Site services, estate crews and rescue teams carry tools, water and spare parts over ground where a van cannot go and a barrow wears people out. They need a four-wheel electric ground drone platform: a low carrier that an operator drives by radio, with a forward camera picture, on roads, tracks, kerbs and slopes, in rain and mud. It carries a standard 600 × 400 mm crate that must not slide off. People walk beside it, so it needs an emergency stop button. It must also stop and hold itself if power or radio link is lost, and restart only on a deliberate command.

The customer's chargers and spares suit 29.6 V lithium-ion packs. One person must be able to lift out any battery. Sales are expected at 300 a year.

The maker is a small vehicle builder with a metal workshop and an assembly hall. Foundries, moulders, machinists, sheet-metal firms, coaters, electronics assemblers and drive suppliers are all within reach.

| Need | Target or limit |
|---|---|
| Payload | 100 kg |
| Own mass | 55 kg |
| Drive power, rated | 2000 W in total |
| Top speed | at least 18 km/h |
| Stop from top speed, loaded, level | within 5 m |
| Slope, loaded | climb 20°, and hold with power off |
| Kerb, loaded | 125 mm |
| Clearance under the vehicle | at least 100 mm |
| Doorway to pass, steering included | 900 mm |
| Length | at most 1000 mm |
| Height of the loading edge | at most 450 mm |
| Turning circle, over the tyres | at most 4.5 m |
| Driving time, loaded, 10 km/h on tracks | at least 2 h |
| Protection of the electronics | IP65 |
| Works cost | at most 6,000 euros |
| Tooling | at most 15,000 euros |

The designer's answer:

**What the ground asks**

The mass budget is tight. Four motor wheels weigh 18.7 kg and the packs 12. My estimates for hull, tray, beam, rear housings and electronics add 31.5, so the total is about 62 kg. I therefore size for 162 kg loaded: 1590 N, or 398 N a wheel.

A 20° slope pulls back with 1590 × sin 20° = 544 N. On 270 mm tyres that is 18 N m a wheel. A 125 mm kerb under one front wheel tilts the axle by atan(125/692) = 10°.

**Four driven wheels, no shafts**

One central motor would need differentials and jointed shafts to a front axle that steers and tilts. A hub motor in each wheel needs only a cable. I buy wheels with 500 W motors, 12 N m rated and 25 peak. At 20 km/h they turn at 393 rpm, where 12 N m is just under 500 W.

The brakes must work without current, so each hub has a spring-applied brake of 25 N m. Four give 4 × 25 / 0.135 = 741 N, against the 544 N of the slope.

**Steering wheels, not skidding**

Skid steering would save the linkage. With grip of 0.7 and half the wheelbase as lever, turning on the spot takes 0.7 × 1590 × 0.293 = 326 N m. At half the track that is about 950 N of drive, and the motors peak at 741 N. The stronger ones that the loaded kerb needs could do it, but at 32 N m a wheel in every such turn, with the tyres scrubbing. So the front wheels steer, 25° on the inner one.

A single servo would sit in the middle of the beam, where the pivot and its stops must be. I use one servo for each wheel, and the autopilot matches their angles. The tyre's middle is 106 mm outboard of the kingpin, so a motor's peak asks 185 N × 0.106 = 20 N m there. I allow 5 more for bushes and tyre. A 30 mm horn on a 45 mm arm turns the servo's rated 20 N m into about 30, and the ratio stays near 1.5 or above over the whole lock. The servo's worm holds the angle, and its 45 N m clutch slips in a harder knock.

**One swinging beam as suspension**

A rigid frame would lift a wheel at every kerb. Four sprung arms would cure that with many more joints. A front beam that swings ±12° about a lengthwise pivot covers the 10° of the kerb and keeps four tyres down.

The beam is two S355 plates, 4 and 3 mm thick and 68 mm apart. The rear one is folded forward into a floor, so the two make a channel that houses the servos. If one wheel takes the whole front load, bending beside the pivot is 795 N × 309 mm = 246 N m. The front plate alone, 88 mm high there, would see 48 MPa in plain bending; welds and windows see more, and are to be load tested.

Pivot and kingpins share one bearing: flanged bronze bushes, 16 mm in bore, on hardened sleeves clamped by M12 bolts. Rubber buffers meet the beam at 10°. They hang under a short nose arm, which a lid closes to a box against twist.

**A dry hull under a tray between the tyres**

The hull is a welded tub of 1.5 mm mild steel with thicker end walls, 576 × 380 × 157 mm. A moulded or cast hull would put the tooling money into one piece. At 300 a year, laser cutting and bending need no tool of their own, and welded seams keep water out.

The tray is 4 mm 5052 aluminium, 742 × 434 mm inside, so the crate fits. A front tyre rises above the tray's floor when the beam swings, so the tray must stay between the tyres. At 442 mm wide it clears them by more than 20 mm at full lock and full swing. Three ribs stiffen its floor; 981 N on the middle of one gives about 35 MPa.

The rear wheels stand on bolted housings. Each puts 398 N × 150 mm = 60 N m into a hull side too thin for it, and twice that when one wheel carries the whole axle load. A 3 mm S355 bulkhead ties both sides together, and its ends double the sheet under the bolts.

**Energy and the stop circuit**

Four packs of 20 Ah hold 2368 Wh and weigh 2.75 kg each, where a single pack would weigh 11. About 200 Wh stay free for braking energy. The rated draw is 2000 / 29.6 = 68 A.

The packs stand between foam spacers in the middle of the hull, with two motor controllers along each side. An aluminium deck holds the packs down and carries the boards. A separate pack of 7.5 Ah feeds radio, autopilot, servos and brake coils. At 22.2 V it would need a charger of its own, so it has 29.6 V too, and its three-pole socket is for a charger set to 7 A or less. Full, it gives 33.6 V, but the servos bear only 32 and the brake coils want 24. A converter on the control board therefore feeds both with 24 V. It is rated 16 A, against a peak of 2 × 6.5 + 4 × 0.5 = 15 A. The stop button drops the main contactor and the supply of servos and brake coils together, so the springs apply the brakes. If the radio link is lost, the autopilot drops both too. Releasing the button starts nothing: that takes a reset and a new command.

**How the pieces are made**

- Sheet pieces are laser cut and bent. Small ones are tumbled; long outer ones are brushed flat before bending. This asks for plain bends and for reliefs where bends meet.
- Tubes, bosses and sleeves are turned. Bush seats are reamed after welding, which would pull them out of round.
- Hull, beam and tray are powder coated as welded units.
- Wheels, servos, packs, controllers, plugs and switches are bought.

**Cables that survive the swing**

Each motor lead ends in a sealed plug outside the hull, so a wheel comes off with the hull shut. The front leads pass under the kingpins to clips behind the beam, then bow 29 mm toward the hull as slack for the swing. The rear ones run inside the housings.

**Assembly and service**

Weld and coat first. Then come the rear housings, controllers, sockets and rear wheels. The beam goes between hanger and boss on one long bolt, followed by knuckles and tie rods. Packs, deck, panel parts and tray close the hull. Ten screws free the tray, and four more the deck. The pivot's nut is reached through the pack bay, so the packs come out before the beam does.

**Check against the brief**

- Payload 100 kg, with the crate: to be tested under load; the sums above stay below yield, with 48 MPa against 355 in the beam and 35 against about 65 where welding softens the tray's 5052, but the buffers fall short, as told below. The crate fits between the rails, but stands on screw heads 3.3 mm high. Rails 93 mm high inside keep it from sliding off, though it can shift 142 mm lengthwise.
- Own mass: missed, about 62 kg against 55, and the stronger motors for the kerb add to it. Brakes and steel hull are the price. Can the buyer accept that? An aluminium hull, half as thick again, would cost more and save about 11 kg × (1 − 1.5 × 2.7 / 7.85) = 5 kg, so the miss would stay.
- Batteries: met, at most 2.75 kg each, though 14 screws, the tray, the deck and its leads come off first.
- Power: met, 4 × 500 W. Speed: met, 20 km/h at rated motor speed.
- Stop: 741 N on 162 kg gives 3.4 m from 20 km/h, given grip, and the 1.6 m left allow contactor and springs 0.29 s to act; to be tested.
- Slope: met for holding, on ground that grips. Climbing is not shown: it needs 18 N m and, with drag of a tenth of the weight, 5 more, too near the 25 peak and far above the 12 rated. Rated torque alone carries about 13° without that drag, so the stronger motors for the kerb must also sustain 23 N m; how long a 20° climb may last is to be tested.
- Kerb: missed when loaded. Lifting one wheel over 125 mm takes 398 N × 0.135 m = 54 N m; its motor and the push of the other three give 31. About 75 mm is the loaded estimate; empty, 125 mm is within reach. The full kerb, met at a slant because two wheels at once lack the grip, needs hub motors of about 70 N m peak: with the front up on it, a rear wheel carries an estimated 30% of the weight, 477 N × 0.135 m = 64 N m, grip of 0.7 lets the other three add only 0.7 × 1113 N × 0.010 m = 8, and a quarter on top of the remaining 56 covers the estimate and the motors' own weight. They add weight and cost, ask for stronger servos, controllers and motor plugs, with a larger converter, fuse and power switch to feed such servos, and must still be shown to fit the rims with their brakes.
- Clearance: met, 115 mm at the wheel carriers and 122 under the beam.
- Doorway: met, 801 mm straight over the valve caps and about 855 at full lock. Length: met, 856 mm, and about 890 at lock. Loading edge: met, 385 mm.
- Turning circle: met, 4.0 m.
- Driving time: with rolling drag of a tenth of the weight and 60% efficiency, 2168 Wh / 737 W = 2.9 h; the small pack's 222 Wh allow 111 W over 2 h; both to be tested.
- IP65, the stop functions, the forward camera's picture and the radio control: to be tested.
- Works cost and tooling: not costed, which must be done before release. Bought wheels, cut and bent sheet, and one bush size for pivot and kingpins serve them.

Three weak spots remain. The motor covers reach down to 67 mm above the ground, so deeper water stands against their joints, which need gaskets. The front wheels have no mechanical link. Should one servo fail, the carrier could swerve into someone beside it, so the autopilot must trip the stop circuit when either wheel's angle, read by a separate sensor at its kingpin, strays from its command. The sensor's place in the fork and the way of its lead into the hull are still to be worked out, and the limit is to be tested. A buffer passes an estimated 130 N m before steel meets steel, while a wheel that carries the whole front load asks 795 N × 0.346 m = 275, so stiffer or larger buffers must take that.

I have yet to put the stronger motors, their cover gaskets, the new buffers and the angle check into the model that follows, and it cannot be released without them, nor before the buyer has accepted the mass.

design.py (build123d, millimetres) builds the pieces and their assembly, and ends with product, the parts list, where each made piece names the folder of its shop programs. Its other words: bodies: what moves as one, the first standing still; joins: how the copies of a body hold; joints: a tree, each at 0 in the pose drawn; holds_by: the pair that keeps a setting, or hand, or load; stops: copies that meet at the end of a range; loops: pins that close a linkage; rolls: how it runs on the floor; cables: drawn only; order: each copy with the way it comes from, and how far; show: about six seconds of the product at work; along: threaded on before the wire is fixed; carries: the load of its use; yearly: how many are made in a year; spec: the ratings, loads, sizes and flows of such a product; drives: what moves each axis; tools: tool points with their payload. Part 1 of 3:

FILE: design.py
"""Four-wheel electric carrier: a railed tray on a sheet-steel hull, four hub motors and a steered swinging beam."""

from math import acos, atan2, cos, degrees, hypot, radians, sin, tan

from build123d import *


# ---- Axes. x is forward, y is left; sides are +1 (left) and -1 (right).
SIDES = (1, -1)
TYRE_D = 270
AXLE_Z = TYRE_D / 2
FRONT_X, REAR_X = 308, -278
FRONT_TRACK, REAR_TRACK = 692, 680
PIVOT_Z, SWING = 184, 12
KINGPIN_Y, LOCK, STOP_ANGLE = 240, 25, 26
OUTER_LOCK = degrees(atan2(1, 1 / tan(radians(LOCK)) + 2 * KINGPIN_Y / (FRONT_X - REAR_X)))  # the outer wheel in the tightest turn
STEER = 5
VALVE_ANGLES = (20, 177, 200, 15)

# ---- Clearance and clinch-nut holes
CLEAR = {3: 3.4, 5: 5.5, 6: 6.6, 8: 9, 12: 12.4}
CLINCH = {5: (6.4, 8.7, 2), 6: (8.7, 11, 4)}  # shank, body, height
STANDOFF_D, STANDOFF_L = 4.2, 10

# ---- Cut edges
EDGE_BREAK = 0.3  # brushed onto the outer sheets that are too long for the tumbler

# ---- Tray
TRAY_L, TRAY_W, TRAY_H, TRAY_T, HEIGHT = 750, 442, 97, 4, 385
TRAY_Z = HEIGHT - TRAY_H
WINDOW_H, WINDOW_Z, WINDOW_R = 52, 53, 3
SIDE_WINDOW_W, SIDE_WINDOW_PITCH, SIDE_WINDOWS = 100, 142, 5
END_WINDOW_W, END_WINDOW_PITCH, END_WINDOWS = 95, 133, 3
SEAM_GAP = 0.5  # the folded corners keep a weld gap and a bend relief
RIB_L, RIB_W, RIB_H, RIB_T, RIB_PITCH = 364, 44, 19, 3, 144

# ---- Hull
HULL_L, HULL_W, HULL_X, HULL_Z, HULL_T = 576, 380, -56, 129, 1.5
GASKET_T, GASKET_FITTED = 3, 2
HULL_TOP = TRAY_Z - GASKET_FITTED
HULL_H = HULL_TOP - HULL_Z
HULL_FRONT, HULL_REAR = HULL_X + HULL_L / 2, HULL_X - HULL_L / 2
FLOOR_Z, INSIDE_Y = HULL_Z + HULL_T, HULL_W / 2 - HULL_T
FLANGE, SCREW_OUT, SCREW_PITCH, END_SCREW_Y = 29, 15, 268, 95
SIDE_SCREWS = [(i * SCREW_PITCH, s * (HULL_W / 2 + SCREW_OUT)) for s in SIDES for i in (-1, 0, 1)]
END_SCREWS = [(e * (HULL_L / 2 + SCREW_OUT), s * END_SCREW_Y) for e in SIDES for s in SIDES]
GASKET, GASKET_OPENING, GASKET_HOLE = (HULL_L + 2 * (FLANGE - 2), HULL_W + 2 * (FLANGE - 5), 8), (HULL_L + 2, HULL_W + 2, 3), 12.4
FRONT_WALL_T, REAR_WALL_T = 3, 2
NOSE_W, NOSE_Z, NOSE_T = 114, 223, 3
NOSE_TOP, NOSE_RIB_DEPTH = HULL_TOP - FRONT_WALL_T, 40
HANGER_X, HANGER_W, HANGER_T, HANGER_SHOULDER, HANGER_TIP_R, HANGER_SLOPE = 350, 120, 4, 35, 21, 42
BUFFER_D, BUFFER_H, BUFFER_Y, BUFFER_STUD, BUFFER_ANGLE = 40, 15, 37, 18, 10  # at this swing a buffer is met over its whole face
FRONT_SOCKET, SERVO_GLAND = (34, 152), (34, PIVOT_Z)  # y and z in the front wall
SOCKET_D, SOCKET_FLATS, SOCKET_L, SOCKET_FLANGE_D, SOCKET_BACK = 20, 18.5, 24, 26, 12  # a motor's panel socket, M20 x 1.5
MOTOR_PLUG_L, MOTOR_PLUG_GRIP, MOTOR_PLUG_OUTLET = 22, 7, (18, 16)  # the outlet: beside and along the plug's axis
GLAND_D, PANEL_D, ISOLATOR_D, FINE_PITCH, PANEL_PLAY = 12, 22, 30, 1.5, 0.4  # threads of what goes through a wall
STALK_D, STALK_HOLE, STALK_BORE, STALK_THREAD, STALK_STUD = 18, 18.2, 10.5, 16, 12  # tubes with M12 x 1.5 for camera and antennas
CAMERA_AT, CAMERA_X, CAMERA_TUBE_L = (80, 264), 317, 93  # beside the hanger, so that it looks down over the beam
PANEL_Z, LOW_PANEL_Z = 242, 196  # two rows on the rear wall
PANEL_AT = {"isolator": (130, PANEL_Z), "reset": (-130, PANEL_Z), "switch": (108, LOW_PANEL_Z), "aux charge": (150, LOW_PANEL_Z), "charge": (-130, LOW_PANEL_Z), "vent": (0, 200)}
STOP_BOSS_D, STOP_BOSS_L = 34, 38  # the stop button stands 35 proud of the tray, and within the tyres
ANTENNA_Y, ANTENNA_STAND, ANTENNA_ELBOW, ANTENNA_L = 67, 28, 19, 134  # upright behind the rear rail
ANTENNA_BOSS_L = ANTENNA_STAND + REAR_WALL_T + 2  # it goes through the wall, so that the lead meets no sheet edge
SEAL_T, SEAL_FITTED = 1.5, 1.2  # flat seals under all that goes through a wall

# ---- Plain bearings of the pivot and the kingpins
BUSH_BORE, BUSH_D, BUSH_L, BUSH_FLANGE_D, BUSH_FLANGE_T, BUSH_PRESS = 16, 20, 15, 26, 2, 0.045
TUBE_D, SLEEVE_D, SLEEVE_BORE, SLEEVE_EDGE, END_PLAY = 28, 15.94, 12.2, 0.3, 0.4
HEAD_T, HEAD_LEAD, RELIEF_W, RELIEF_D = 2, 1, 1.5, 15.4  # a sleeve's head takes the thrust, and its chamfer leads it into the gap
FIT_PLAY = 0.3  # forks and hanger are welded on a gauge, so much wider than their sleeves; the bolt draws them shut

# ---- Beam
BEAM_W, BEAM_Z0, BEAM_Z1, BEAM_T, BEAM_CLIP = 460, 122, 236, 4, 11
SCOOP_TOP_W, SCOOP_FLOOR_W, SCOOP_Z = 196, 130, 210
BEAM_GAP = 68  # between the plates
BEAM_BACK, BEAM_FACE = FRONT_X - BEAM_GAP / 2, FRONT_X + BEAM_GAP / 2
BACK_TOP, BACK_T, ARM_NOTCH, LEAD_NOTCH = 204, 3, (24, 30), (72, 22)
BEAM_FLOOR_Z, BEAM_FLOOR_BEND, BEAM_DRAIN = 125, 6, 16  # the back plate's folded floor: its underside, and how far the windows reach into it
BEAM_FOLD_Y, BEAM_FLOOR_Y = BEAM_W / 2 - LEAD_NOTCH[0], 212  # it widens from the fold until it ends under the forks
BACK_WINDOW_Y0, BACK_WINDOW_Y1, BACK_WINDOW_R = 21, 78, 8
CLIP_Y, CLIP_DROP, CLIP_R, CLIP_T = 140, 14, 5, 2  # the clips of the motor leads
LEAD_BOW = 29  # between plug and clip a lead rounds a corner so far toward the hull, as slack for the swing
PIVOT_GAP = 2 * (HANGER_X - FRONT_X)
PIVOT_SLEEVE_L = (PIVOT_GAP - FIT_PLAY) / 2  # one from each end; they butt in the middle
PIVOT_TUBE_L = 2 * (PIVOT_SLEEVE_L - HEAD_T - BUSH_FLANGE_T) - END_PLAY
BOSS_L, PIVOT_SEAL_T = HANGER_X - PIVOT_GAP - HULL_FRONT, 1.5
STOP_PLATE_W, STOP_PLATE_T, STOP_PLATE_BEND = 116, 4, 6
STOP_FACE = NOSE_Z - BUFFER_H - PIVOT_Z  # from the pivot to each slope of the stop plate
FORK_Z, FORK_GAP, FORK_T, FORK_BEND, FORK_BACK, FORK_NOSE_R = 180, 50, 5, 7.5, 40, 18
KINGPIN_SLEEVE_L = FORK_GAP - FIT_PLAY  # it hangs in the knuckle by its head
KNUCKLE_TUBE_L = KINGPIN_SLEEVE_L - HEAD_T - 2 * BUSH_FLANGE_T - END_PLAY
KNUCKLE_TUBE_Z = FORK_Z + FORK_GAP / 2 - HEAD_T - BUSH_FLANGE_T - KNUCKLE_TUBE_L / 2

# ---- Steering
SERVO_L, SERVO_W, SERVO_Z0, SERVO_Z1 = 100, 52, 130, 204
SERVO_MID_Y, SERVO_Y, SERVO_X = 120, 140, BEAM_FACE - SERVO_W / 2
SERVO_SCREWS = [(SERVO_MID_Y + a * 40, PIVOT_Z + b * 10) for a in SIDES for b in SIDES]
SERVO_FLANGE_D, SERVO_PILOT_D = 32, 8
HORN_SCREWS = [(a * 8, b * 8) for a in SIDES for b in SIDES]
ARM_R, HORN_R, ARM_T, ARM_TIP_R, BALL_BOLT_HOLE = 45, 30, 6, 10, 6.2  # straight ahead, the kingpin gets half as much torque again as the servo gives
ROD_Z, BALL_W, ROD_END_L, ROD_ENGAGED, TIE_ROD_D, TIE_ROD_THREAD = 217, 9, 30, 10, 7, 18
HORN_Z = ROD_Z + BALL_W / 2 + 1.6
ROD_CENTRES = hypot(SERVO_X - HORN_R - FRONT_X + ARM_R, KINGPIN_Y - SERVO_Y)
TIE_ROD_L = round(ROD_CENTRES - 2 * (ROD_END_L - ROD_ENGAGED), 1)
ARM_Z, WEB_Z, KNUCKLE_W = 194, 167, 48  # middles of the knuckle's two flat plates
KNUCKLE_ARM_T = 8  # the servo's clutch slips before the steering arm yields
SPACER_D, SPACER_L = 16, ROD_Z - BALL_W / 2 - ARM_Z - KNUCKLE_ARM_T / 2
KNUCKLE_HUB_R, TAIL_W, TAIL_L, TAIL_R = 21, 60, 16, 4
STOP_SCREW_D, STOP_SCREW_L, STOP_SCREW_X = 5, 20, 18
STOP_TIP = (TAIL_W / 2 - TAIL_R) * sin(radians(STOP_ANGLE)) + (TAIL_L - TAIL_R) * cos(radians(STOP_ANGLE)) + TAIL_R

# ---- Hub motor. Its z points outboard from the middle of the tyre.
RIM_R, RIM_FLANGE_R, RIM_HALF, RIM_LIP = 82.5, 91, 36.5, 3.5  # 6.5 inch rim
BARREL_R, BARREL_HALF = 58.5, 26
STATOR_R, STATOR_HALF, TEETH, MAGNETS = 52, 18, 27, 30
COVER_R, COVER_DISC_R, COVER_Z, COVER_RIBS, COVER_SCREW_R, COVER_SCREWS = 68, 35, 50, 30, 63, 8
BEARING_Z = 31
BRAKE_R, BRAKE_BORE_R, BRAKE_Z, BRAKE_T = 53, 37, 25.7, 2.5  # the brake's disc, under the outer cover
BRAKE_STROKE = 0.15  # the air gap that the coil closes, and so the released disc's play
BRAKE_LUGS, BRAKE_LUG_W, BRAKE_LUG_R, BRAKE_LUG_PLAY = 6, 12, 57, 0.2
AXLE_SEAT, AXLE_END, AXLE_D, AXLE_FLATS, AXLE_BORE = 58, 91, 16, 12, 8  # M16 x 1.5 with two flats
CROWN_FLAT, CROWN_R, CROWN_ANGLE, SHOULDER_R, LUG_H, LUG_PAIRS = 3, 62, 42, 26, 5, 12  # outlines of the tread blocks
CARRIER_T, CARRIER_R, SLOT_PLAY, LEAD_SLIT = 8, 20, 0.2, 8
CARRIER_Y = FRONT_TRACK / 2 - AXLE_SEAT - CARRIER_T - KINGPIN_Y  # from the kingpin to the plate's inner face

# ---- Rear axle housings: half widths and heights above the axle
HOOD_TOP, HOOD_KNEE, HOOD_LIP, HOOD_T, HOOD_R = (30, 79), (47, 21), (32, -3), 3, 5
ROOT_T = 10
HOOD_Y0, HOOD_Y1 = HULL_W / 2 + ROOT_T, REAR_TRACK / 2 - AXLE_SEAT - CARRIER_T
HOOD_BOLTS = [(s * x, z) for s in SIDES for x, z in ((16, 61), (30, 17))]
REAR_SOCKET_Z, REAR_SOCKET_HOLE = 40, 29  # the socket reaches through the hull's side

# ---- Inside the hull
PACK_L, PACK_W, PACK_H, PACK_OUTLET = 186, 125, 76, 12
PACK_GAP = 4  # on every side of a pack lies foam, which fills the gap and does not clamp
LOOP_X, LOOP_W, LOOP_T = -8, 20, 1  # the lifting loop round each pack
SPACER_XS = (LOOP_X - 46, LOOP_X + 54)  # on a pack's long side, before and behind its loop
BAY_X, BAY_L = -35, 2 * PACK_L + 3 * PACK_GAP  # the pack bay between the bulkheads
BAY_REAR, BAY_FRONT = BAY_X - BAY_L / 2, BAY_X + BAY_L / 2
PACK_X, PACK_Y = (PACK_L + PACK_GAP) / 2, (PACK_W + PACK_GAP) / 2
FLOOR_PAD_T, TOP_PAD_T, TOP_PAD_Y = 5, 10, 102  # soft foam, about 25 kPa at a quarter's squeeze
AUX_PAD_T, AUX_PAD_FITTED = 4, 3
PACK_Z, AUX_Z = FLOOR_Z + FLOOR_PAD_T, FLOOR_Z + AUX_PAD_FITTED
DECK_Z, DECK_T, DECK_FLANGE, SPACER_Z = 218, 2, 52, 188
DECK_W = 2 * (PACK_W + DECK_T) + 3 * PACK_GAP
DECK_TOP, LIP_L, LIP_W, DECK_SCREW_Y, LIP_SCREW = DECK_Z + DECK_T, 30, 240, 105, 18
AXLE_BULKHEAD_T, AXLE_BULKHEAD_BEND, DOUBLER_H, DOUBLER_L = 3, 6, 78, BAY_REAR - HULL_REAR - REAR_WALL_T
LEAD_HOLE, DECK_HOLE = 32, 26  # a motor socket passes through the bush in the bulkhead
DECK_SCREWS = [(e * (BAY_L / 2 + LIP_SCREW), s * DECK_SCREW_Y) for e in SIDES for s in SIDES]
PACK_LEADS = [(e * (PACK_X + PACK_OUTLET), s * PACK_Y) for e in SIDES for s in SIDES]
DRIVER_L, DRIVER_W, DRIVER_H, DRIVER_X, DRIVER_Z, DRIVER_EAR = 104, 66, 40, 88, AXLE_Z + REAR_SOCKET_Z, 3
DRIVER_OUTLETS = {"motor": 31.5, "supply": 29.5, "signal": 14.5}  # above the base
DRIVER_STUDS = [(e * (DRIVER_L / 2 + 8), e * 22) for e in SIDES]
MOUNT_L, MOUNT_W, DRIVER_Y = 320, 68, INSIDE_Y - HULL_T
LEAD_Y = DRIVER_Y - DRIVER_OUTLETS["motor"]
AUX_X, AUX_L, AUX_W, AUX_H, AUX_STUD_Y, STRAP_T, STRAP_W = -297, 136, 74, 46, 86, 1.5, 30
AUX_OUTLET, STUD_D, STUD_L, STUD_HOLE = (24, 52), 5, 15, 6
STRAP_H, STRAP_MOUNT = AUX_PAD_FITTED + AUX_H - HULL_T, (50, 24)
FLOOR_PAD, TOP_PAD, PACK_SPACER, AUX_PAD = (BAY_L - 6, 2 * PACK_W, 5, FLOOR_PAD_T), (BAY_L - 20, 30, 5, TOP_PAD_T), (70, 40, 5, PACK_GAP), (AUX_W, AUX_L - 4, 5, AUX_PAD_T)
BOARD_T, BOARD_R, BOARD_Z = 1.6, 3, DECK_Z + STANDOFF_L
# On the deck, from the middle of the pack bay
POWER_BOARD = (136, 160)
POWER_HOLES = [(e * 61, s * 72) for e in SIDES for s in SIDES] + [(0, s * 36) for s in SIDES]
POWER_IN_Y, POWER_OUT_X, POWER_STUD, POWER_CHARGE = 16, 13, (-36, 38), (-14, -21)
BUS_STUDS, POWER_SENSE = [(0, 15), (0, -2)], (17, -4)
PACK_FUSE_X, DRIVE_FUSE_Y, CHARGE_FUSE = 36, 46, (8, -21)
CONTROL_X, CONTROL_BOARD = 166, (84, 124)
CONTROL_HOLES = [(e * 36, s * 56) for e in SIDES for s in SIDES] + [(e * 36, 0) for e in SIDES]
CONTROL_PLUGS = {"FL": (18, 48), "RL": (-2, 48), "FR": (18, -48), "RR": (-2, -48), "SERVO_L": (31, 22), "SERVO_R": (31, -22), "CAMERA": (32, 35),
                 "PACK": (-22, 48), "CHARGE": (-30, 37), "SWITCH": (-30, 24), "COIL": (-30, 11), "VIDEO": (-20, 0), "SENSE": (-30, -10), "STOP": (-30, -19), "RESET": (-30, -29), "PILOT": (-20, -37)}
CONVERTER_X, CONVERTER = 6, (36, 58, 13)  # amid the control board's plugs
CONTACTOR_AT, CONTACTOR_EAR_Y, CONTACTOR_EAR = (-160, 45), 26, 3
PILOT_AT, PILOT_HOLES = (-160, -48), [(e * 15.25, s * 15.25) for e in SIDES for s in SIDES]  # 30.5 mm flight-controller pattern
RECEIVER_AT, VIDEO_AT = (-160, -102), (-160, 106)
STANDOFFS = POWER_HOLES + [(CONTROL_X + x, y) for x, y in CONTROL_HOLES] + [(PILOT_AT[0] + x, PILOT_AT[1] + y) for x, y in PILOT_HOLES]
CONTACTOR_STUDS = [(CONTACTOR_AT[0], CONTACTOR_AT[1] + s * CONTACTOR_EAR_Y) for s in SIDES]
CONTACTOR_POLE, PANEL_DEPTH, PLUG_L = 30, 34, 5
MOTOR_LEAD, SERVO_LEAD = 7, 4.5

BOTTOM = (Align.CENTER, Align.CENTER, Align.MIN)
TOP = (Align.CENTER, Align.CENTER, Align.MAX)


# ---- Sketch helpers
def arc_at(before, corner, after, radius):
    """Start, middle and end of the arc that rounds a corner."""
    a, b = (before - corner).normalized(), (after - corner).normalized()
    half = radians(a.get_angle(b)) / 2
    return corner + a * radius / tan(half), corner + (a + b).normalized() * (radius / sin(half) - radius), corner + b * radius / tan(half)


def outline(corners):
    """A face through corners (x, y) or (x, y, radius)."""
    points = [Vector(*c[:2]) for c in corners]
    arcs = [arc_at(points[i - 1], p, points[(i + 1) % len(points)], c[2]) if len(c) > 2 and c[2] else (p, p, p) for i, (p, c) in enumerate(zip(points, corners))]
    edges = []
    for arc, following in zip(arcs, arcs[1:] + arcs[:1]):
        if (arc[0] - arc[2]).length > 1e-6:
            edges.append(Edge.make_three_point_arc(*arc))
        if (arc[2] - following[0]).length > 1e-6:
            edges.append(Edge.make_line(arc[2], following[0]))
    face = Face(Wire(edges))
    return face if face.normal_at().Z > 0 else -face


def symmetric(half):
    """Corners of the right half, followed by their mirror images."""
    return half + [(-c[0], *c[1:]) for c in reversed(half) if c[0]]


def bent(line, t, r):
    """The section of a sheet, t thick, that lies left of a line, bent with inside radius r."""
    points = [Vector(*p) for p in line]
    lefts = [Vector(0, 0, 1).cross((b - a).normalized()) for a, b in zip(points, points[1:])]
    near, far = [], []
    for p, a, b in zip(points, lefts[:1] + lefts, lefts + lefts[-1:]):
        turn, q = a.cross(b).Z, p + (a + b) * t / (1 + a.dot(b))
        radii = (0, 0) if abs(turn) < 1e-9 else (r + t, r) if turn > 0 else (r, r + t)
        near.append((p.X, p.Y, radii[0]))
        far.append((q.X, q.Y, radii[1]))
    return outline(near + far[::-1])


def flatted(d, flats):
    """A circle with two flats."""
    with BuildSketch(mode=Mode.PRIVATE) as sketch:
        Circle(d / 2)
        Rectangle(flats, d + 1, mode=Mode.INTERSECT)
    return sketch.sketch


def socket_hole():
    """Its flats keep a motor socket from turning."""
    return flatted(SOCKET_D + PANEL_PLAY, SOCKET_FLATS + PANEL_PLAY)


def keyhole():
    """Holds a motor's axle by its flats. The lead comes in sideways through the slit, so its plug passes no hole."""
    with BuildSketch(mode=Mode.PRIVATE) as sketch:
        add(flatted(AXLE_D + SLOT_PLAY, AXLE_FLATS + SLOT_PLAY))
        Rectangle(LEAD_SLIT, CARRIER_R + 1, align=(Align.CENTER, Align.MAX))
    return sketch.sketch


def turned(corners):
    """A section of (radius, z) corners, to be revolved about z."""
    return Plane.XZ * outline(corners)


def cut_edges(sheet, t):
    """The edges where the cut meets the two faces of a sheet, t thick. Round holes are left out: clinch nuts and seals want them square."""
    normals = {}
    for face in sheet.faces():
        for edge in face.edges():
            if not edge.is_closed and abs(edge.length - t) > 1e-3:
                normals.setdefault(edge, []).append(face.normal_at(edge @ 0.5))
    return [edge for edge, (a, b) in normals.items() if a.get_angle(b) > 1]


# ---- Tray
def make_tray(brushed=True):
    """Floor and four rails from one blank; the corners are welded shut and ground."""
    bend, seam = 2 * TRAY_T, TRAY_W / 2 - TRAY_T - SEAM_GAP
    with BuildPart() as tray:
        for plane, across, along, rail in ((Plane.YZ, TRAY_W, TRAY_L, TRAY_L), (Plane.XZ, TRAY_L, TRAY_W, 2 * seam)):
            section = bent([(-across / 2, TRAY_H), (-across / 2, 0), (across / 2, 0), (across / 2, TRAY_H)], TRAY_T, TRAY_T)
            extrude(plane * section, along / 2 - bend - 1, both=True)
            with BuildSketch(plane), Locations(*[(s * (across - TRAY_T) / 2, (TRAY_H + bend + 1) / 2) for s in SIDES]):
                Rectangle(TRAY_T, TRAY_H - bend - 1)
            extrude(amount=rail / 2, both=True)
        for plane, width, pitch, count in ((Plane.XZ, SIDE_WINDOW_W, SIDE_WINDOW_PITCH, SIDE_WINDOWS), (Plane.YZ, END_WINDOW_W, END_WINDOW_PITCH, END_WINDOWS)):
            with BuildSketch(plane), Locations((0, WINDOW_Z)), GridLocations(pitch, 0, count, 1):
                RectangleRounded(width, WINDOW_H, WINDOW_R)
            extrude(amount=TRAY_L, both=True, mode=Mode.SUBTRACT)
        with Locations((HULL_X, 0)), Locations(*SIDE_SCREWS, *END_SCREWS):
            Cylinder(CLEAR[6] / 2, TRAY_T, align=BOTTOM, mode=Mode.SUBTRACT)
        if brushed:
            roots = [(e * (TRAY_L / 2 - TRAY_T), s * seam, TRAY_H / 2) for e in SIDES for s in SIDES]  # the inner edges of the end rails melt into the corner welds
            chamfer([edge for edge in cut_edges(tray, TRAY_T) if min(map(edge.distance_to, roots)) > 1e-3], EDGE_BREAK)
    return tray.part


def make_tray_rib():
    with BuildPart() as rib:
        extrude(Plane.XZ * bent([(-RIB_W / 2, 0), (-RIB_W / 2, -RIB_H), (RIB_W / 2, -RIB_H), (RIB_W / 2, 0)], RIB_T, RIB_T), RIB_L / 2, both=True)
    return rib.part


def make_gasket():
    with BuildPart() as gasket:
        with BuildSketch():
            RectangleRounded(*GASKET)
            RectangleRounded(*GASKET_OPENING, mode=Mode.SUBTRACT)
            with Locations(*SIDE_SCREWS, *END_SCREWS):
                Circle(GASKET_HOLE / 2, mode=Mode.SUBTRACT)
        extrude(amount=GASKET_T)
    return gasket.part


# ---- Hull
def make_hull_tub(brushed=True):
    """Floor, sides and the side flanges, whose ears reach round the end walls."""
    y, under = HULL_W / 2, HULL_H - HULL_T
    with BuildPart() as tub:
        extrude(Plane.YZ * bent([(-y - FLANGE, under), (-y, under), (-y, 0), (y, 0), (y, under), (y + FLANGE, under)], HULL_T, HULL_T), HULL_L / 2, both=True)
        with BuildSketch(Plane.XY.offset(under)), Locations(*[(0, s * (y + (FLANGE + HULL_T + 1) / 2)) for s in SIDES]):
            RectangleRounded(HULL_L + 2 * FLANGE, FLANGE - HULL_T - 1, 2)
        extrude(amount=HULL_T)
        with Locations((0, 0, under)), Locations(*SIDE_SCREWS):
            Cylinder(CLINCH[6][0] / 2, HULL_T, align=BOTTOM, mode=Mode.SUBTRACT)
        with BuildSketch(Plane.XZ), Locations((REAR_X - HULL_X, AXLE_Z - HULL_Z)):
            with Locations(*HOOD_BOLTS):
                Circle(CLEAR[8] / 2)
            with Locations((0, REAR_SOCKET_Z)):
                Circle(REAR_SOCKET_HOLE / 2)
        extrude(amount=y, both=True, mode=Mode.SUBTRACT)
        if brushed:
            chamfer(cut_edges(tub, HULL_T), EDGE_BREAK)
    return tub.part


def make_controller_mount():
    """Spot welded inside the hull's side, so that the clinch studs of two controllers leave no mark on it."""
    with BuildPart() as mount:
        with BuildSketch():
            RectangleRounded(MOUNT_L, MOUNT_W, 5)
            with GridLocations(2 * DRIVER_X, 0, 2, 1), Locations(*DRIVER_STUDS):
                Circle(STUD_D / 2, mode=Mode.SUBTRACT)
        extrude(amount=HULL_T)
    return mount.part


def make_strap_mount():
    """Spot welded to the floor, which so stays without holes."""
    with BuildPart() as mount:
        with BuildSketch():
            RectangleRounded(*STRAP_MOUNT, 5)
            Circle(STUD_D / 2, mode=Mode.SUBTRACT)
        extrude(amount=HULL_T)
    return mount.part


def end_wall(t, holes):
    """A wall that stands in the end of the tub, its outer face at x = 0 and its flange toward +x. Holes are (y, z, diameter)."""
    under = HULL_H - t
    with BuildPart() as wall:
        extrude(Plane.XZ * bent([(0, HULL_T), (0, under), (FLANGE, under)], t, t), INSIDE_Y, both=True)
        with Locations(((FLANGE + t + 1) / 2, 0, under)):
            Box(FLANGE - t - 1, HULL_W + 2 * (HULL_T + 1 - SEAM_GAP), t, align=BOTTOM)
        chamfer(wall.edges().filter_by(Axis.X).group_by(Axis.Z)[0], HULL_T)
        with Locations(*[(SCREW_OUT, s * END_SCREW_Y, under) for s in SIDES]):
            Cylinder(CLINCH[6][0] / 2, t, align=BOTTOM, mode=Mode.SUBTRACT)
        with BuildSketch(Plane.YZ):
            for y, z, d in holes:
                with Locations((y, z - HULL_Z)):
                    Circle(d / 2)
        extrude(amount=-t, mode=Mode.SUBTRACT)
    return wall.part


def make_front_wall():
    glands = [(s * SERVO_GLAND[0], SERVO_GLAND[1], GLAND_D + PANEL_PLAY) for s in SIDES]
    with BuildPart() as wall:
        add(end_wall(FRONT_WALL_T, [(0, PIVOT_Z, CLEAR[12]), (*CAMERA_AT, STALK_HOLE), *glands]))
        with BuildSketch(Plane.YZ), Locations(*[(s * FRONT_SOCKET[0], FRONT_SOCKET[1] - HULL_Z) for s in SIDES]):
            add(socket_hole(), rotation=90)
        extrude(amount=-FRONT_WALL_T, mode=Mode.SUBTRACT)
    return wall.part


def make_rear_wall(brushed=True):
    panel = [(-y, z, {"isolator": ISOLATOR_D, "vent": GLAND_D}.get(name, PANEL_D) + PANEL_PLAY) for name, (y, z) in PANEL_AT.items()]
    with BuildPart() as wall:
        add(end_wall(REAR_WALL_T, [*panel, (0, PANEL_Z, PANEL_D), *[(s * ANTENNA_Y, PANEL_Z, STALK_HOLE) for s in SIDES]]))
        if brushed:
            chamfer(cut_edges(wall, REAR_WALL_T), EDGE_BREAK)
    return wall.part


def make_axle_bulkhead():
    """Ties the two axle housings together, and its lip carries the deck.
    Its ends double the hull's sides as far as the rear wall; they are welded all round, their lower edges into the tub's corners."""
    t, r, top = AXLE_BULKHEAD_T, AXLE_BULKHEAD_BEND, DECK_Z - FLOOR_Z
    with BuildPart() as bulkhead:
        extrude(Plane.XY.offset(HULL_T) * bent([(-DOUBLER_L, -INSIDE_Y), (0, -INSIDE_Y), (0, INSIDE_Y), (-DOUBLER_L, INSIDE_Y)], t, r), DOUBLER_H)
        extrude(Plane.XZ * bent([(0, 0), (0, top), (-LIP_L, top)], t, r), LIP_W / 2, both=True)
        with Locations(*[(-LIP_SCREW, s * DECK_SCREW_Y, top) for s in SIDES]):
            Cylinder(CLINCH[5][0] / 2, t, align=TOP, mode=Mode.SUBTRACT)
        with BuildSketch(Plane.YZ):
            with Locations((0, 38)):
                RectangleRounded(56, 42, 12)
            with Locations(*[(s * LEAD_Y, DRIVER_Z - FLOOR_Z) for s in SIDES]):
                Circle(LEAD_HOLE / 2)
            with Locations(*[(s * (LIP_W / 2 + t), top - t - r) for s in SIDES]):
                SlotCenterToCenter(t, 2 * t, rotation=90)  # reliefs at the ends of the lip's bend
        extrude(amount=-t, mode=Mode.SUBTRACT)
        with BuildSketch(Plane.XZ), Locations((REAR_X - BAY_REAR, AXLE_Z - FLOOR_Z)):
            with Locations(*HOOD_BOLTS):
                Circle(CLEAR[8] / 2)
            with Locations((0, REAR_SOCKET_Z)):
                Circle(REAR_SOCKET_HOLE / 2)
        extrude(amount=INSIDE_Y, both=True, mode=Mode.SUBTRACT)
    return bulkhead.part


def make_pack_bulkhead():
    top = DECK_Z - FLOOR_Z
    with BuildPart() as bulkhead:
        extrude(Plane.XZ * bent([(LIP_L, top), (0, top), (0, 0), (20, 0)], HULL_T, HULL_T), LIP_W / 2, both=True)
        with Locations(*[(LIP_SCREW, s * DECK_SCREW_Y, top) for s in SIDES]):
            Cylinder(CLINCH[5][0] / 2, HULL_T, align=TOP, mode=Mode.SUBTRACT)
        with BuildSketch(Plane.YZ), Locations((0, 48)):
            RectangleRounded(56, 46, 12)  # lets a socket reach the pivot's nut
        extrude(amount=HULL_T, mode=Mode.SUBTRACT)
    return bulkhead.part


def make_nose_arm():
    """A channel from the front wall to the hanger."""
    length, high = HANGER_X - HULL_FRONT, NOSE_TOP - NOSE_Z
    with BuildPart() as arm:
        extrude(Plane.YZ * bent([(-NOSE_W / 2, high), (-NOSE_W / 2, 0), (NOSE_W / 2, 0), (NOSE_W / 2, high)], NOSE_T, NOSE_T), length)
        chamfer(arm.edges().filter_by(Axis.Y).group_by(Axis.Z)[-1].group_by(Axis.X)[0], 4)
        with Locations(*[(FRONT_X - HULL_FRONT, s * BUFFER_Y) for s in SIDES], (20, 0)):  # buffers and a drain
            Cylinder(CLEAR[8] / 2, NOSE_T, align=BOTTOM, mode=Mode.SUBTRACT)
    return arm.part


def make_nose_lid():
    """Closes the nose arm to a box, which takes the twist when the beam lies on its stop."""
    with BuildPart() as lid:
        with BuildSketch():
            RectangleRounded(HANGER_X - HULL_FRONT - FLANGE, NOSE_W - NOSE_T, 1, align=(Align.MAX, Align.CENTER))
            with Locations(*[(FRONT_X - HANGER_X, s * BUFFER_Y) for s in SIDES]):
                Circle(11, mode=Mode.SUBTRACT)  # a socket reaches the buffers' nuts
        extrude(amount=NOSE_T)
    return lid.part


def make_nose_rib():
    """Stands on the floor behind the front wall, in line with a side of the nose arm."""
    top, widest = NOSE_TOP - FRONT_WALL_T - 1 - FLOOR_Z, NOSE_Z - FLOOR_Z
    with BuildPart() as rib:
        corners = [(0, 4), (0, top), (-14, top, 4), (-NOSE_RIB_DEPTH, widest + 10, 20), (-NOSE_RIB_DEPTH, widest - 20, 20), (-28, 0), (-4, 0)]
        extrude(Plane.XZ * outline(corners), NOSE_T / 2, both=True)
    return rib.part


def make_hanger():
    tip = -HANGER_TIP_R / sin(radians(HANGER_SLOPE))
    with BuildPart() as hanger:
        extrude(Plane.YZ * outline(symmetric([(0, tip, HANGER_TIP_R), (HANGER_W / 2, HANGER_SHOULDER, 4), (HANGER_W / 2, HULL_TOP - PIVOT_Z, 2)])), HANGER_T)
        Cylinder(CLEAR[12] / 2, 2 * HANGER_T, rotation=(0, 90, 0), mode=Mode.SUBTRACT)
    return hanger.part


def tube(d, bore, length, edge=0.5):
    """A turned tube about its middle, with all four edges chamfered."""
    with BuildPart() as part:
        Cylinder(d / 2, length)
        Hole(bore / 2)
        chamfer(part.edges().filter_by(GeomType.CIRCLE), edge)
    return part.part


def make_pivot_boss():
    return tube(TUBE_D, SLEEVE_BORE, BOSS_L)


def make_stop_boss():
    """Tapped M22 x 1.5 for the stop button."""
    return tube(STOP_BOSS_D, PANEL_D, STOP_BOSS_L)


def stalk(length):
    """A tube with a thread at its upper end; the lead runs through it into the hull."""
    with BuildPart() as part:
        add(tube(STALK_D, STALK_BORE, length))
        with Locations((0, 0, length / 2)):
            CounterSinkHole(GLAND_D / 2, GLAND_D / 2 + 0.5, STALK_THREAD, 90)
    return part.part


def make_antenna_boss():
    return stalk(ANTENNA_BOSS_L)


def make_camera_tube():
    return stalk(CAMERA_TUBE_L)


# ---- Beam
def make_beam_plate(brushed=True):
    y, low, high = BEAM_W / 2, BEAM_Z0 - PIVOT_Z, BEAM_Z1 - PIVOT_Z
    half = [(y - BEAM_CLIP, low, 6), (y, low + BEAM_CLIP, 6), (y, high - BEAM_CLIP, 6), (y - BEAM_CLIP, high, 6), (SCOOP_TOP_W / 2, high, 4), (SCOOP_FLOOR_W / 2, SCOOP_Z - PIVOT_Z, 12)]
    with BuildPart() as plate:
        extrude(Plane.YZ * outline(symmetric(half)), BEAM_T)
        with BuildSketch(Plane.YZ):
            Circle(TUBE_D / 2 + 0.1)
            with Locations(*[(s * y, z - PIVOT_Z) for s in SIDES for y, z in SERVO_SCREWS]):
                Circle(CLEAR[6] / 2)
        extrude(amount=BEAM_T, mode=Mode.SUBTRACT)
        if brushed:
            chamfer(cut_edges(plate, BEAM_T), EDGE_BREAK)
    return plate.part


def make_beam_back(brushed=True):
    """Its floor is folded forward under the servos and welded to the beam plate from below. The two make a channel, which takes a knock on a wheel."""
    floor, fold = BEAM_FLOOR_Z - PIVOT_Z, BEAM_FLOOR_Z + BACK_T + BEAM_FLOOR_BEND + 1
    with BuildPart() as plate:
        with BuildSketch(Plane.YZ):
            with Locations((0, (fold + BACK_TOP) / 2 - PIVOT_Z)):
                Rectangle(BEAM_W, BACK_TOP - fold)
            add(outline(symmetric([(SCOOP_FLOOR_W / 2 + 12, BACK_TOP - PIVOT_Z), (SCOOP_FLOOR_W / 2 + 4, SCOOP_Z - PIVOT_Z, 4)])))  # level with the front plate's scoop
            for z, (width, high) in ((BACK_TOP, ARM_NOTCH), (BEAM_Z0, LEAD_NOTCH)):  # the steering arms swing above, the motor leads pass below
                with Locations(*[(s * BEAM_W / 2, z - PIVOT_Z) for s in SIDES]):
                    RectangleRounded(2 * width, 2 * high, 8, mode=Mode.SUBTRACT)
            Circle(TUBE_D / 2 + 0.1, mode=Mode.SUBTRACT)
            with Locations(*[(s * CLIP_Y, AXLE_Z + CLIP_DROP - PIVOT_Z) for s in SIDES]):
                Circle(CLEAR[5] / 2, mode=Mode.SUBTRACT)
        extrude(amount=-BACK_T)
        extrude(Plane.XZ * bent([(-BACK_T, fold - PIVOT_Z), (-BACK_T, floor), (BEAM_GAP, floor)], BACK_T, BEAM_FLOOR_BEND), BEAM_FOLD_Y, both=True)
        wing = [(BEAM_DRAIN, BEAM_FOLD_Y), (BEAM_GAP, BEAM_FOLD_Y), (BEAM_GAP, BEAM_FLOOR_Y), (BEAM_GAP - 2 * BACK_T, BEAM_FLOOR_Y)]
        with BuildSketch(Plane.XY.offset(floor)):
            add([outline([(x, s * y) for x, y in wing]) for s in SIDES])
        extrude(amount=BACK_T)
        y0, y1, r = BACK_WINDOW_Y0, BACK_WINDOW_Y1, BACK_WINDOW_R
        window = [(y0, floor), (y1, floor), (y1, -20, r), (52, -12, r), (52, 11, r), (y0, 11, r)]  # a way for the servo's lead, and room to draw the motor's plug
        with BuildSketch(Plane.YZ):
            add([outline([(s * y, *rest) for y, *rest in window]) for s in SIDES])
        extrude(amount=-BACK_T, mode=Mode.SUBTRACT)
        with BuildSketch(Plane.XY.offset(floor)), Locations(*[(0, s * (y0 + y1) / 2) for s in SIDES]):
            RectangleRounded(2 * BEAM_DRAIN, y1 - y0, r)  # the windows run round the fold, and let water and mud out
        extrude(amount=fold - BEAM_FLOOR_Z, mode=Mode.SUBTRACT)
        if brushed:
            chamfer(cut_edges(plate, BACK_T), EDGE_BREAK)
    return plate.part


def make_stop_plate():
    """A ridge over the pivot, which is its x axis. Each slope lies level when it meets its buffer."""
    ridge, y = STOP_FACE / cos(radians(BUFFER_ANGLE)), STOP_PLATE_W / 2
    eaves = ridge - y * tan(radians(BUFFER_ANGLE))
    with BuildPart() as plate:
        extrude(Plane.YZ * bent([(y, eaves), (0, ridge), (-y, eaves)], STOP_PLATE_T, STOP_PLATE_BEND), BEAM_GAP / 2, both=True)
    return plate.part


def make_kingpin_fork():
    """Open toward +y, with the kingpin on its z axis."""
    z, x = FORK_GAP / 2 + FORK_T, BEAM_GAP / 2
    with BuildPart() as fork:
        extrude(Plane.YZ * bent([(FORK_NOSE_R, z), (-FORK_BACK, z), (-FORK_BACK, -z), (FORK_NOSE_R, -z)], FORK_T, FORK_BEND), x, both=True)
        upper, lower = [(x, FORK_T + FORK_BEND + 0.5 - FORK_BACK), (24, -22, 8)], [(x, BEAM_W / 2 - KINGPIN_Y - FORK_T)]  # the upper leg leaves room for the tie rod's spacer
        for way, shoulder in ((1, upper), (-1, lower)):
            with BuildSketch():
                with Locations((0, shoulder[0][1])):
                    Rectangle(2 * BEAM_GAP, 2 * FORK_BACK, align=(Align.CENTER, Align.MIN))
                add(outline(symmetric([*shoulder, (12, FORK_NOSE_R, 15)])), mode=Mode.SUBTRACT)
            extrude(amount=way * z, mode=Mode.SUBTRACT)
        Hole(CLEAR[12] / 2)
        with BuildSketch(Plane.XZ), Locations(*[(s * STOP_SCREW_X, WEB_Z - FORK_Z) for s in SIDES]):
            Circle(STOP_SCREW_D / 2)  # tapped for the stop screws
        extrude(amount=FORK_BACK, mode=Mode.SUBTRACT)
    return fork.part


def make_pivot_tube():
    return tube(TUBE_D, BUSH_D, PIVOT_TUBE_L)


def headed_sleeve(length):
    """The face of its head lies at z = 0; under the head is a relief for the grinding wheel."""
    r, head, bore = SLEEVE_D / 2, BUSH_FLANGE_D / 2, SLEEVE_BORE / 2
    with BuildPart() as sleeve:
        revolve(turned([(bore, 0), (head, 0), (head, -HEAD_T), (RELIEF_D / 2, -HEAD_T), (RELIEF_D / 2, -HEAD_T - RELIEF_W), (r, -HEAD_T - RELIEF_W), (r, -length), (bore, -length)]), Axis.Z)
        rims = sleeve.edges().filter_by(GeomType.CIRCLE).group_by(Axis.Z)
        chamfer([*rims[0], rims[-1].sort_by(SortBy.RADIUS)[0]], SLEEVE_EDGE)
        chamfer(sleeve.edges().filter_by(GeomType.CIRCLE).group_by(Axis.Z)[-1].sort_by(SortBy.RADIUS)[-1], HEAD_LEAD)
    return sleeve.part


def make_pivot_sleeve():
    return headed_sleeve(PIVOT_SLEEVE_L)


def make_kingpin_sleeve():
    return headed_sleeve(KINGPIN_SLEEVE_L)


def make_bush():
    """The flange stands on z = 0 and the body goes down into its seat."""
    with BuildPart() as bush:
        Cylinder((BUSH_D + BUSH_PRESS) / 2, BUSH_L - BUSH_FLANGE_T, align=TOP)
        Cylinder(BUSH_FLANGE_D / 2, BUSH_FLANGE_T, align=BOTTOM)
        Hole(BUSH_BORE / 2)
        rims = bush.edges().filter_by(GeomType.CIRCLE).group_by(Axis.Z)
        chamfer(rims[0] + rims[-1], 0.5)
    return bush.part


def make_buffer():
    with BuildPart() as buffer:
        Cylinder(BUFFER_D / 2, BUFFER_H, align=TOP)
        Cylinder(4, BUFFER_STUD, align=BOTTOM)
    return buffer.part


# ---- Knuckles and steering. A knuckle's +y points from its kingpin to its wheel.
def make_knuckle_tube():
    return tube(TUBE_D, BUSH_D, KNUCKLE_TUBE_L)


def make_knuckle_arm():
    """The upper plate with the steering arm; turned over, it serves the other side."""
    x, hub = KNUCKLE_W / 2, KNUCKLE_HUB_R
    with BuildPart() as arm:
        corners = [(x, CARRIER_Y), (-x, CARRIER_Y), (-x, ARM_TIP_R + 2, 8), (-ARM_R - ARM_TIP_R, ARM_TIP_R, 9), (-ARM_R - ARM_TIP_R, -ARM_TIP_R, 9), (-6, -hub, 20), (x, -hub, 20)]
        extrude(outline(corners), KNUCKLE_ARM_T / 2, both=True)
        Hole(TUBE_D / 2 + 0.1)
        with Locations((-ARM_R, 0)):
            Hole(BALL_BOLT_HOLE / 2)
    return arm.part


def make_knuckle_web():
    """The lower plate; its inner corners meet the stop screws."""
    with BuildPart() as web:
        extrude(outline(symmetric([(TAIL_W / 2, -TAIL_L, TAIL_R), (TAIL_W / 2, 4 - TAIL_L + TAIL_R, 10), (KNUCKLE_W / 2, 10, 10), (KNUCKLE_W / 2, CARRIER_Y)])), ARM_T / 2, both=True)
        Cylinder(KNUCKLE_HUB_R, ARM_T)
        Hole(TUBE_D / 2 + 0.1)
    return web.part


def make_knuckle_plate():
    """Carries the motor's axle in a hole with two flats."""
    x = KNUCKLE_W / 2 + 2
    with BuildPart() as plate:
        extrude(outline(symmetric([(x, -CARRIER_R, CARRIER_R), (x, ARM_Z + KNUCKLE_ARM_T / 2 + 5 - AXLE_Z, 4)])), CARRIER_T)
        extrude(keyhole(), CARRIER_T, mode=Mode.SUBTRACT)
    return plate.part


def make_servo_case():
    """Its shaft stands on the z axis; both long sides have four M6 holes."""
    y, high = SERVO_MID_Y - SERVO_Y, SERVO_Z1 - SERVO_Z0
    with BuildPart() as case:
        with BuildSketch(), Locations((0, y)):
            RectangleRounded(SERVO_W, SERVO_L, 3)
        extrude(amount=high)
        with Locations((0, 0, high)):
            Cylinder(16, 7, align=BOTTOM)
        with Locations((0, 0, high + 7)):
            Cylinder(8.05, 16, align=TOP, mode=Mode.SUBTRACT)
        with BuildSketch(*[Plane.YZ.offset(s * (SERVO_W / 2 - 7)) for s in SIDES]), Locations(*[(a - SERVO_Y, z - SERVO_Z0) for a, z in SERVO_SCREWS]):
            Circle(3)
        extrude(amount=7, both=True, mode=Mode.SUBTRACT)
        with Locations((0, y - SERVO_L / 2, SERVO_GLAND[1] - SERVO_Z0)):
            Cylinder(6, 6, rotation=(90, 0, 0))
    return case.part


def make_servo_shaft():
    """The face of its flange, with a pilot and four M5 holes, lies at z = 0."""
    with BuildPart() as shaft:
        Cylinder(8, HORN_Z - SERVO_Z1 + 9, align=TOP)
        Cylinder(SERVO_FLANGE_D / 2, 10, align=TOP)
        Cylinder(SERVO_PILOT_D / 2, 3, align=BOTTOM)
        with Locations(*HORN_SCREWS):
            Cylinder(2.5, 9, align=TOP, mode=Mode.SUBTRACT)
    return shaft.part


def make_horn():
    r = SERVO_FLANGE_D / 2 + 2
    with BuildPart() as horn:
        extrude(outline([(r, r, 12), (-r + 5, r, 12), (-HORN_R - ARM_TIP_R, 8, 8), (-HORN_R - ARM_TIP_R, -8, 8), (-r + 5, -r, 12), (r, -r, 12)]), ARM_T)
        Hole(SERVO_PILOT_D / 2 + 0.15)
        with Locations(*HORN_SCREWS):
            Hole(CLEAR[5] / 2)
        with Locations((-HORN_R, 0)):
            Hole(BALL_BOLT_HOLE / 2)
    return horn.part


def make_tie_rod():
    with BuildPart() as rod:
        Cylinder(3, TIE_ROD_L)  # M6 at both ends
        chamfer(rod.edges().filter_by(GeomType.CIRCLE), 0.7)
        Cylinder(TIE_ROD_D / 2, TIE_ROD_L - 2 * TIE_ROD_THREAD)
    return rod.part


def make_rod_end():
    """ISO 12240-4 series K, M6 female; the shank points along +x."""
    with BuildPart() as end:
        with Locations((12, 0)):
            Cylinder(5, ROD_END_L - 12, rotation=(0, 90, 0), align=BOTTOM)
        with Locations((ROD_END_L, 0)):
            Cylinder(3, 14, rotation=(0, 90, 0), align=TOP, mode=Mode.SUBTRACT)
        Cylinder(10, 6.8)
        with Locations((10, 0)):
            Box(8, 7, 6.8)
        Sphere(6.4, mode=Mode.SUBTRACT)
    return end.part


def make_rod_ball():
    with BuildPart() as ball:
        Sphere(6.35)
        Box(14, 14, BALL_W, mode=Mode.INTERSECT)
        Hole(3.02)
    return ball.part


def make_rod_spacer():
    return tube(SPACER_D, BALL_BOLT_HOLE, SPACER_L, 0.3)


# ---- Rear axle housings, about the axle
def hood_face(extra, bottom):
    """The outline of a housing's end plates: the hood with a land for the weld, and corners of their own below the knee."""
    return outline(symmetric([*bottom, (HOOD_KNEE[0] + extra, HOOD_KNEE[1], 10), (HOOD_TOP[0] + extra * 0.75, HOOD_TOP[1] + extra, 10)]))


def make_axle_hood():
    with BuildPart() as hood:
        extrude(bent(symmetric([HOOD_LIP, HOOD_KNEE, HOOD_TOP]), HOOD_T, HOOD_R), HOOD_Y1 - HOOD_Y0)
    return hood.part


def make_hood_root():
    with BuildPart() as root:
        extrude(hood_face(1, [(HOOD_LIP[0] - 1, HULL_Z - AXLE_Z, 4)]), ROOT_T)
        with Locations(*HOOD_BOLTS):
            Hole(4)  # M8
        extrude(Pos(0, REAR_SOCKET_Z) * socket_hole(), ROOT_T, mode=Mode.SUBTRACT)
    return root.part


def make_hood_end():
    with BuildPart() as end:
        extrude(hood_face(3, [(26, -CARRIER_R, 14)]), CARRIER_T)
        extrude(keyhole(), CARRIER_T, mode=Mode.SUBTRACT)
    return end.part


# ---- Hub motor wheel, bought as one
def arch(depth, end):
    """A line over the tyre's crown, at a depth under the tread, that runs round each shoulder to an angle; and its two ends."""
    crown = Vector(TYRE_D / 2 - CROWN_R, CROWN_FLAT)
    shoulder = crown + Vector(CROWN_R - SHOULDER_R, 0).rotate(Axis.Z, CROWN_ANGLE)
    with BuildLine(mode=Mode.PRIVATE) as line:
        Line(*[CenterArc((crown.X, s * crown.Y), CROWN_R - depth, 0, s * CROWN_ANGLE) @ 0 for s in SIDES])
        ends = [CenterArc((shoulder.X, s * shoulder.Y), SHOULDER_R - depth, s * CROWN_ANGLE, s * (end - CROWN_ANGLE)) @ 1 for s in SIDES]
    return line.line, ends


def make_tyre():
    (skin, skin_ends), (lining, lining_ends), (top, top_ends), (root, root_ends) = arch(LUG_H, 90), arch(LUG_H + 4, 100), arch(0, 70), arch(LUG_H + 2, 76)
    with BuildSketch(Plane.XZ, mode=Mode.PRIVATE) as carcass:
        with BuildLine():
            add([skin, lining])
            for s, outer, inner in zip(SIDES, skin_ends, lining_ends):
                rim_edge = (RIM_FLANGE_R + 0.5, s * (RIM_HALF + 5))
                TangentArc(outer, rim_edge, tangent=(-1, 0))
                Polyline(rim_edge, (rim_edge[0], s * RIM_HALF), (RIM_R, s * RIM_HALF), (RIM_R, s * 28), (93, s * 31), inner)
        make_face()
    with BuildSketch(Plane.XZ, mode=Mode.PRIVATE) as tread:
        with BuildLine():
            add([top, root])
            for ends in zip(top_ends, root_ends):
                Line(*ends)
        make_face()
    # One pitch of the tread. Each block is a sector of the tread, rounded by an oval: its angle, half its span, the oval's place across, half axes and slant.
    pitch, lugs = 360 / LUG_PAIRS, []
    blocks = [(0, 4.2, 0, 14, 15, 0)]
    for s in SIDES:
        blocks += [(pitch / 2, 7, s * 16, 20, 10, s * 14), (0, 5.3, s * 41, 20, 20, 0), (pitch / 2, 5.3, s * 53, 20, 20, 0)]
    for angle, half, across, a, b, slant in blocks:
        with BuildPart(mode=Mode.PRIVATE) as lug:
            revolve(Rot(0, 0, angle - half) * tread.sketch, Axis.Z, 2 * half)
            with BuildSketch(Plane.YZ.rotated((0, 0, angle)).offset(95)), Locations((0, across)):
                Circle(a) if a == b else Ellipse(a, b, rotation=slant)
            extrude(amount=45, mode=Mode.INTERSECT)
        lugs.append(lug.part)
    with BuildPart() as tyre:
        revolve(Rot(0, 0, 6.3) * carcass.sketch, Axis.Z)
        with PolarLocations(0, LUG_PAIRS):
            add(lugs)
    return tyre.part

def make_rim():
    """The cast rim, with a bead round each flange, and the rotor's barrel."""
    outer = RIM_HALF + RIM_LIP
    half = [(BARREL_R, BARREL_HALF), (COVER_R, BARREL_HALF), (COVER_R, BARREL_HALF - 3), (BARREL_R + 3, BARREL_HALF - 5), (BARREL_R + 3, 2.5, 2), (76, 2.5, 2), (76, 14), (79, 22),
            (79, outer - 1, 3), (RIM_FLANGE_R - 5, outer - 1), (RIM_FLANGE_R - 4, outer + 0.5, 1), (RIM_FLANGE_R, outer + 0.5, 2), (RIM_FLANGE_R, RIM_HALF), (RIM_R, RIM_HALF), (RIM_R, 21), (79, 13)]
    with BuildPart() as rim:
        revolve(turned(half + [(a, -b, *c) for a, b, *c in half[::-1]]), Axis.Z)
        with PolarLocations(COVER_SCREW_R, COVER_SCREWS, 180 / COVER_SCREWS):
            Cylinder(4.2, 2 * BARREL_HALF)
            with Locations(*[(0, 0, s * (BARREL_HALF - 5)) for s in SIDES]):
                Cylinder(2, 10, mode=Mode.SUBTRACT)
        with Locations((78, 0, 30)):
            Cylinder(3, 14, rotation=(0, 90, 0), mode=Mode.SUBTRACT)
    return rim.part


def make_valve():
    """A bent brass stem with its cap; it comes out of the rim at r = 79."""
    with BuildPart() as valve:
        with BuildLine() as path:
            FilletPolyline((83, 0, 30), (69, 0, 30), (69, 0, 44), (74, -12, 48), radius=5)
        with BuildSketch(Plane(path.line @ 0, z_dir=path.line % 0)):
            Circle(3)
        sweep(path=path.line)
        with Locations(Plane(path.line @ 1, z_dir=path.line % 1)):
            Cylinder(3.8, 9, align=BOTTOM)
    return valve.part


def make_magnet_ring():
    with BuildPart() as ring:
        with BuildSketch():
            Circle(BARREL_R)
            Circle(BARREL_R - 3, mode=Mode.SUBTRACT)
            with PolarLocations(STATOR_R + 2.5, MAGNETS):
                Rectangle(4, 10)
        extrude(amount=STATOR_HALF, both=True)
    return ring.part


def motor_cover(centre):
    """A ribbed cover; centre is its section from the disc's face to the bearing's shoulder."""
    z = BARREL_HALF
    section = [(21, BEARING_Z + 12), (21, BEARING_Z - 1), (25, BEARING_Z - 1), (25, COVER_Z - 5, 2), (COVER_DISC_R - 1, COVER_Z - 5, 6), (55.5, z + 3, 6), (55.5, z - 4), (BARREL_R - 0.05, z - 4), (BARREL_R - 0.05, z),
               (COVER_R, z), (COVER_R, z + 4, 1), (58, z + 4, 2), (49, 39, 25), (COVER_DISC_R + 1, COVER_Z - 4), (COVER_DISC_R, COVER_Z, 1), *centre]
    rib = [(COVER_DISC_R - 1, COVER_Z - 4.5), (COVER_DISC_R - 1, COVER_Z - 0.5), (53, 43, 28), (64, z + 5), (64, z + 3), (57, z + 3), (48, 38)]
    with BuildPart() as cover:
        revolve(turned(section), Axis.Z)
        extrude([Rot(0, 0, (i + 0.5) * 360 / COVER_RIBS) * Pos(0, 1.3) * turned(rib) for i in range(COVER_RIBS)], 2.6)
        with Locations((0, 0, z)), PolarLocations(COVER_SCREW_R, COVER_SCREWS, 180 / COVER_SCREWS):
            Cylinder(2.2, 8, mode=Mode.SUBTRACT)
            with Locations((0, 0, 4)):
                Cylinder(4, 12, align=BOTTOM, mode=Mode.SUBTRACT)
    return cover.part


def make_outer_cover():
    with BuildPart() as cover:
        add(motor_cover([(7, COVER_Z), (7, COVER_Z + 4, 1), (3, COVER_Z + 4), (3, COVER_Z + 1), (0, COVER_Z + 1), (0, COVER_Z - 4), (18, COVER_Z - 4), (18, BEARING_Z + 12)]))
        with Locations((0, 0, BRAKE_Z + BRAKE_T + BRAKE_LUG_PLAY)), PolarLocations(BRAKE_R, BRAKE_LUGS):  # notches for the brake's disc
            Box(2 * (BRAKE_LUG_R + BRAKE_LUG_PLAY - BRAKE_R), BRAKE_LUG_W, 10, align=TOP, mode=Mode.SUBTRACT)
    return cover.part


def make_inner_cover():
    return motor_cover([(15, COVER_Z), (15, BEARING_Z + 13), (18, BEARING_Z + 13), (18, BEARING_Z + 12)])


def make_motor_axle():
    with BuildPart() as axle:
        revolve(turned([(0, BEARING_Z + 13), (9.5, BEARING_Z + 13), (10, BEARING_Z + 12.5), (10, BEARING_Z), (12.5, BEARING_Z), (12.5, -BEARING_Z), (10, -BEARING_Z), (10, -AXLE_SEAT), (0, -AXLE_SEAT)]), Axis.Z)
        extrude(Plane.XY.offset(-AXLE_END) * flatted(AXLE_D, AXLE_FLATS), AXLE_END - AXLE_SEAT)
        with Locations((0, 0, -10)):
            Cylinder(AXLE_BORE / 2, AXLE_END, align=TOP, mode=Mode.SUBTRACT)
        with Locations((0, 0, -20)):
            Cylinder(AXLE_BORE / 2, 14, rotation=(0, 90, 0), align=BOTTOM, mode=Mode.SUBTRACT)
    return axle.part


def make_stator():
    with BuildPart() as stator:
        with BuildSketch():
            Circle(STATOR_R)
            Circle(STATOR_R - 2.5, mode=Mode.SUBTRACT)
            with PolarLocations(STATOR_R - 1, TEETH, 180 / TEETH):
                Rectangle(5, 2, mode=Mode.SUBTRACT)
            Circle(36)
            with PolarLocations(42.5, TEETH):
                Rectangle(16, 4)
            Circle(32, mode=Mode.SUBTRACT)
        extrude(amount=STATOR_HALF, both=True)
        Cylinder(32, 3)
        Cylinder(16, 24)
        Hole(12.5)
        with PolarLocations(24, 4):
            Hole(5)
    return stator.part


def make_winding():
    """A coil on each tooth, and the ring of their connections."""
    with BuildPart() as winding:
        for i in range(TEETH):
            with BuildSketch(Plane.YZ.rotated((0, 0, i * 360 / TEETH)).offset(37)):
                RectangleRounded(8, 2 * STATOR_HALF + 9, 3)
                Rectangle(4, 2 * STATOR_HALF, mode=Mode.SUBTRACT)
        extrude(amount=11.5)
        revolve(turned([(38, -STATOR_HALF - 3), (42, -STATOR_HALF - 3), (42, -STATOR_HALF - 7), (38, -STATOR_HALF - 7)]), Axis.Z)
    return winding.part


def make_brake_body():
    """Fast on the stator's hub: magnet, armature and counter plate. Springs clamp the disc between the last two until the coil draws the armature back."""
    low, high = BRAKE_Z - BRAKE_STROKE / 2, BRAKE_Z + BRAKE_T + BRAKE_STROKE / 2
    with BuildPart() as body:
        revolve(turned([(16, 1.5), (31.5, 1.5), (31.5, low - BRAKE_T), (BRAKE_R - 1, low - BRAKE_T), (BRAKE_R - 1, low), (BRAKE_BORE_R - 1, low), (BRAKE_BORE_R - 1, high),
                        (BRAKE_R - 1, high), (BRAKE_R - 1, high + BRAKE_T), (BRAKE_BORE_R - 5, high + BRAKE_T), (BRAKE_BORE_R - 5, low), (16, low)]), Axis.Z)
    return body.part


def make_brake_disc():
    """Lined on both faces; its lugs slide in the outer cover."""
    with BuildPart() as disc:
        with BuildSketch(Plane.XY.offset(BRAKE_Z)):
            Circle(BRAKE_R)
            with PolarLocations(BRAKE_R, BRAKE_LUGS):
                Rectangle(2 * (BRAKE_LUG_R - BRAKE_R), BRAKE_LUG_W)
            Circle(BRAKE_BORE_R, mode=Mode.SUBTRACT)
        extrude(amount=BRAKE_T)
    return disc.part


def make_hall_board():
    with BuildPart() as board:
        revolve(Rot(0, 0, -25) * turned([(36, 0), (49, 0), (49, -1.6), (36, -1.6)]), Axis.Z, 50)
        with PolarLocations(46, 3, -360 / TEETH, 3 * 360 / TEETH):
            Box(3, 4, 2, align=BOTTOM)
    return board.part


def ring(d, bore, high):
    with BuildPart() as part:
        Cylinder(d / 2, high, align=BOTTOM)
        Hole(bore / 2)
    return part.part


# ---- Deck, pads and boards
def make_deck():
    """Carries the electronics, and presses the packs onto their pad; its flanges hold them sideways."""
    y = DECK_W / 2
    with BuildPart() as deck:
        extrude(Plane.YZ * bent([(y, DECK_T - DECK_FLANGE), (y, DECK_T), (-y, DECK_T), (-y, DECK_T - DECK_FLANGE)], DECK_T, DECK_T), BAY_L / 2 - 4, both=True)
        with BuildSketch():
            RectangleRounded(BAY_L + 2 * LIP_L, LIP_W, 5)
        extrude(amount=DECK_T)
        for places, d in ((DECK_SCREWS, CLEAR[5]), (PACK_LEADS, DECK_HOLE), (STANDOFFS, STANDOFF_D), (CONTACTOR_STUDS, STUD_D)):
            with Locations(*places):
                Cylinder(d / 2, DECK_T, align=BOTTOM, mode=Mode.SUBTRACT)
    return deck.part


def pad(length, width, r, t):
    with BuildPart() as part:
        with BuildSketch():
            RectangleRounded(length, width, r)
        extrude(amount=t)
    return part.part


def make_floor_pad():
    return pad(*FLOOR_PAD)


def make_top_pad():
    return pad(*TOP_PAD)


def make_pack_spacer():
    return pad(*PACK_SPACER)


def make_aux_pad():
    return pad(*AUX_PAD)
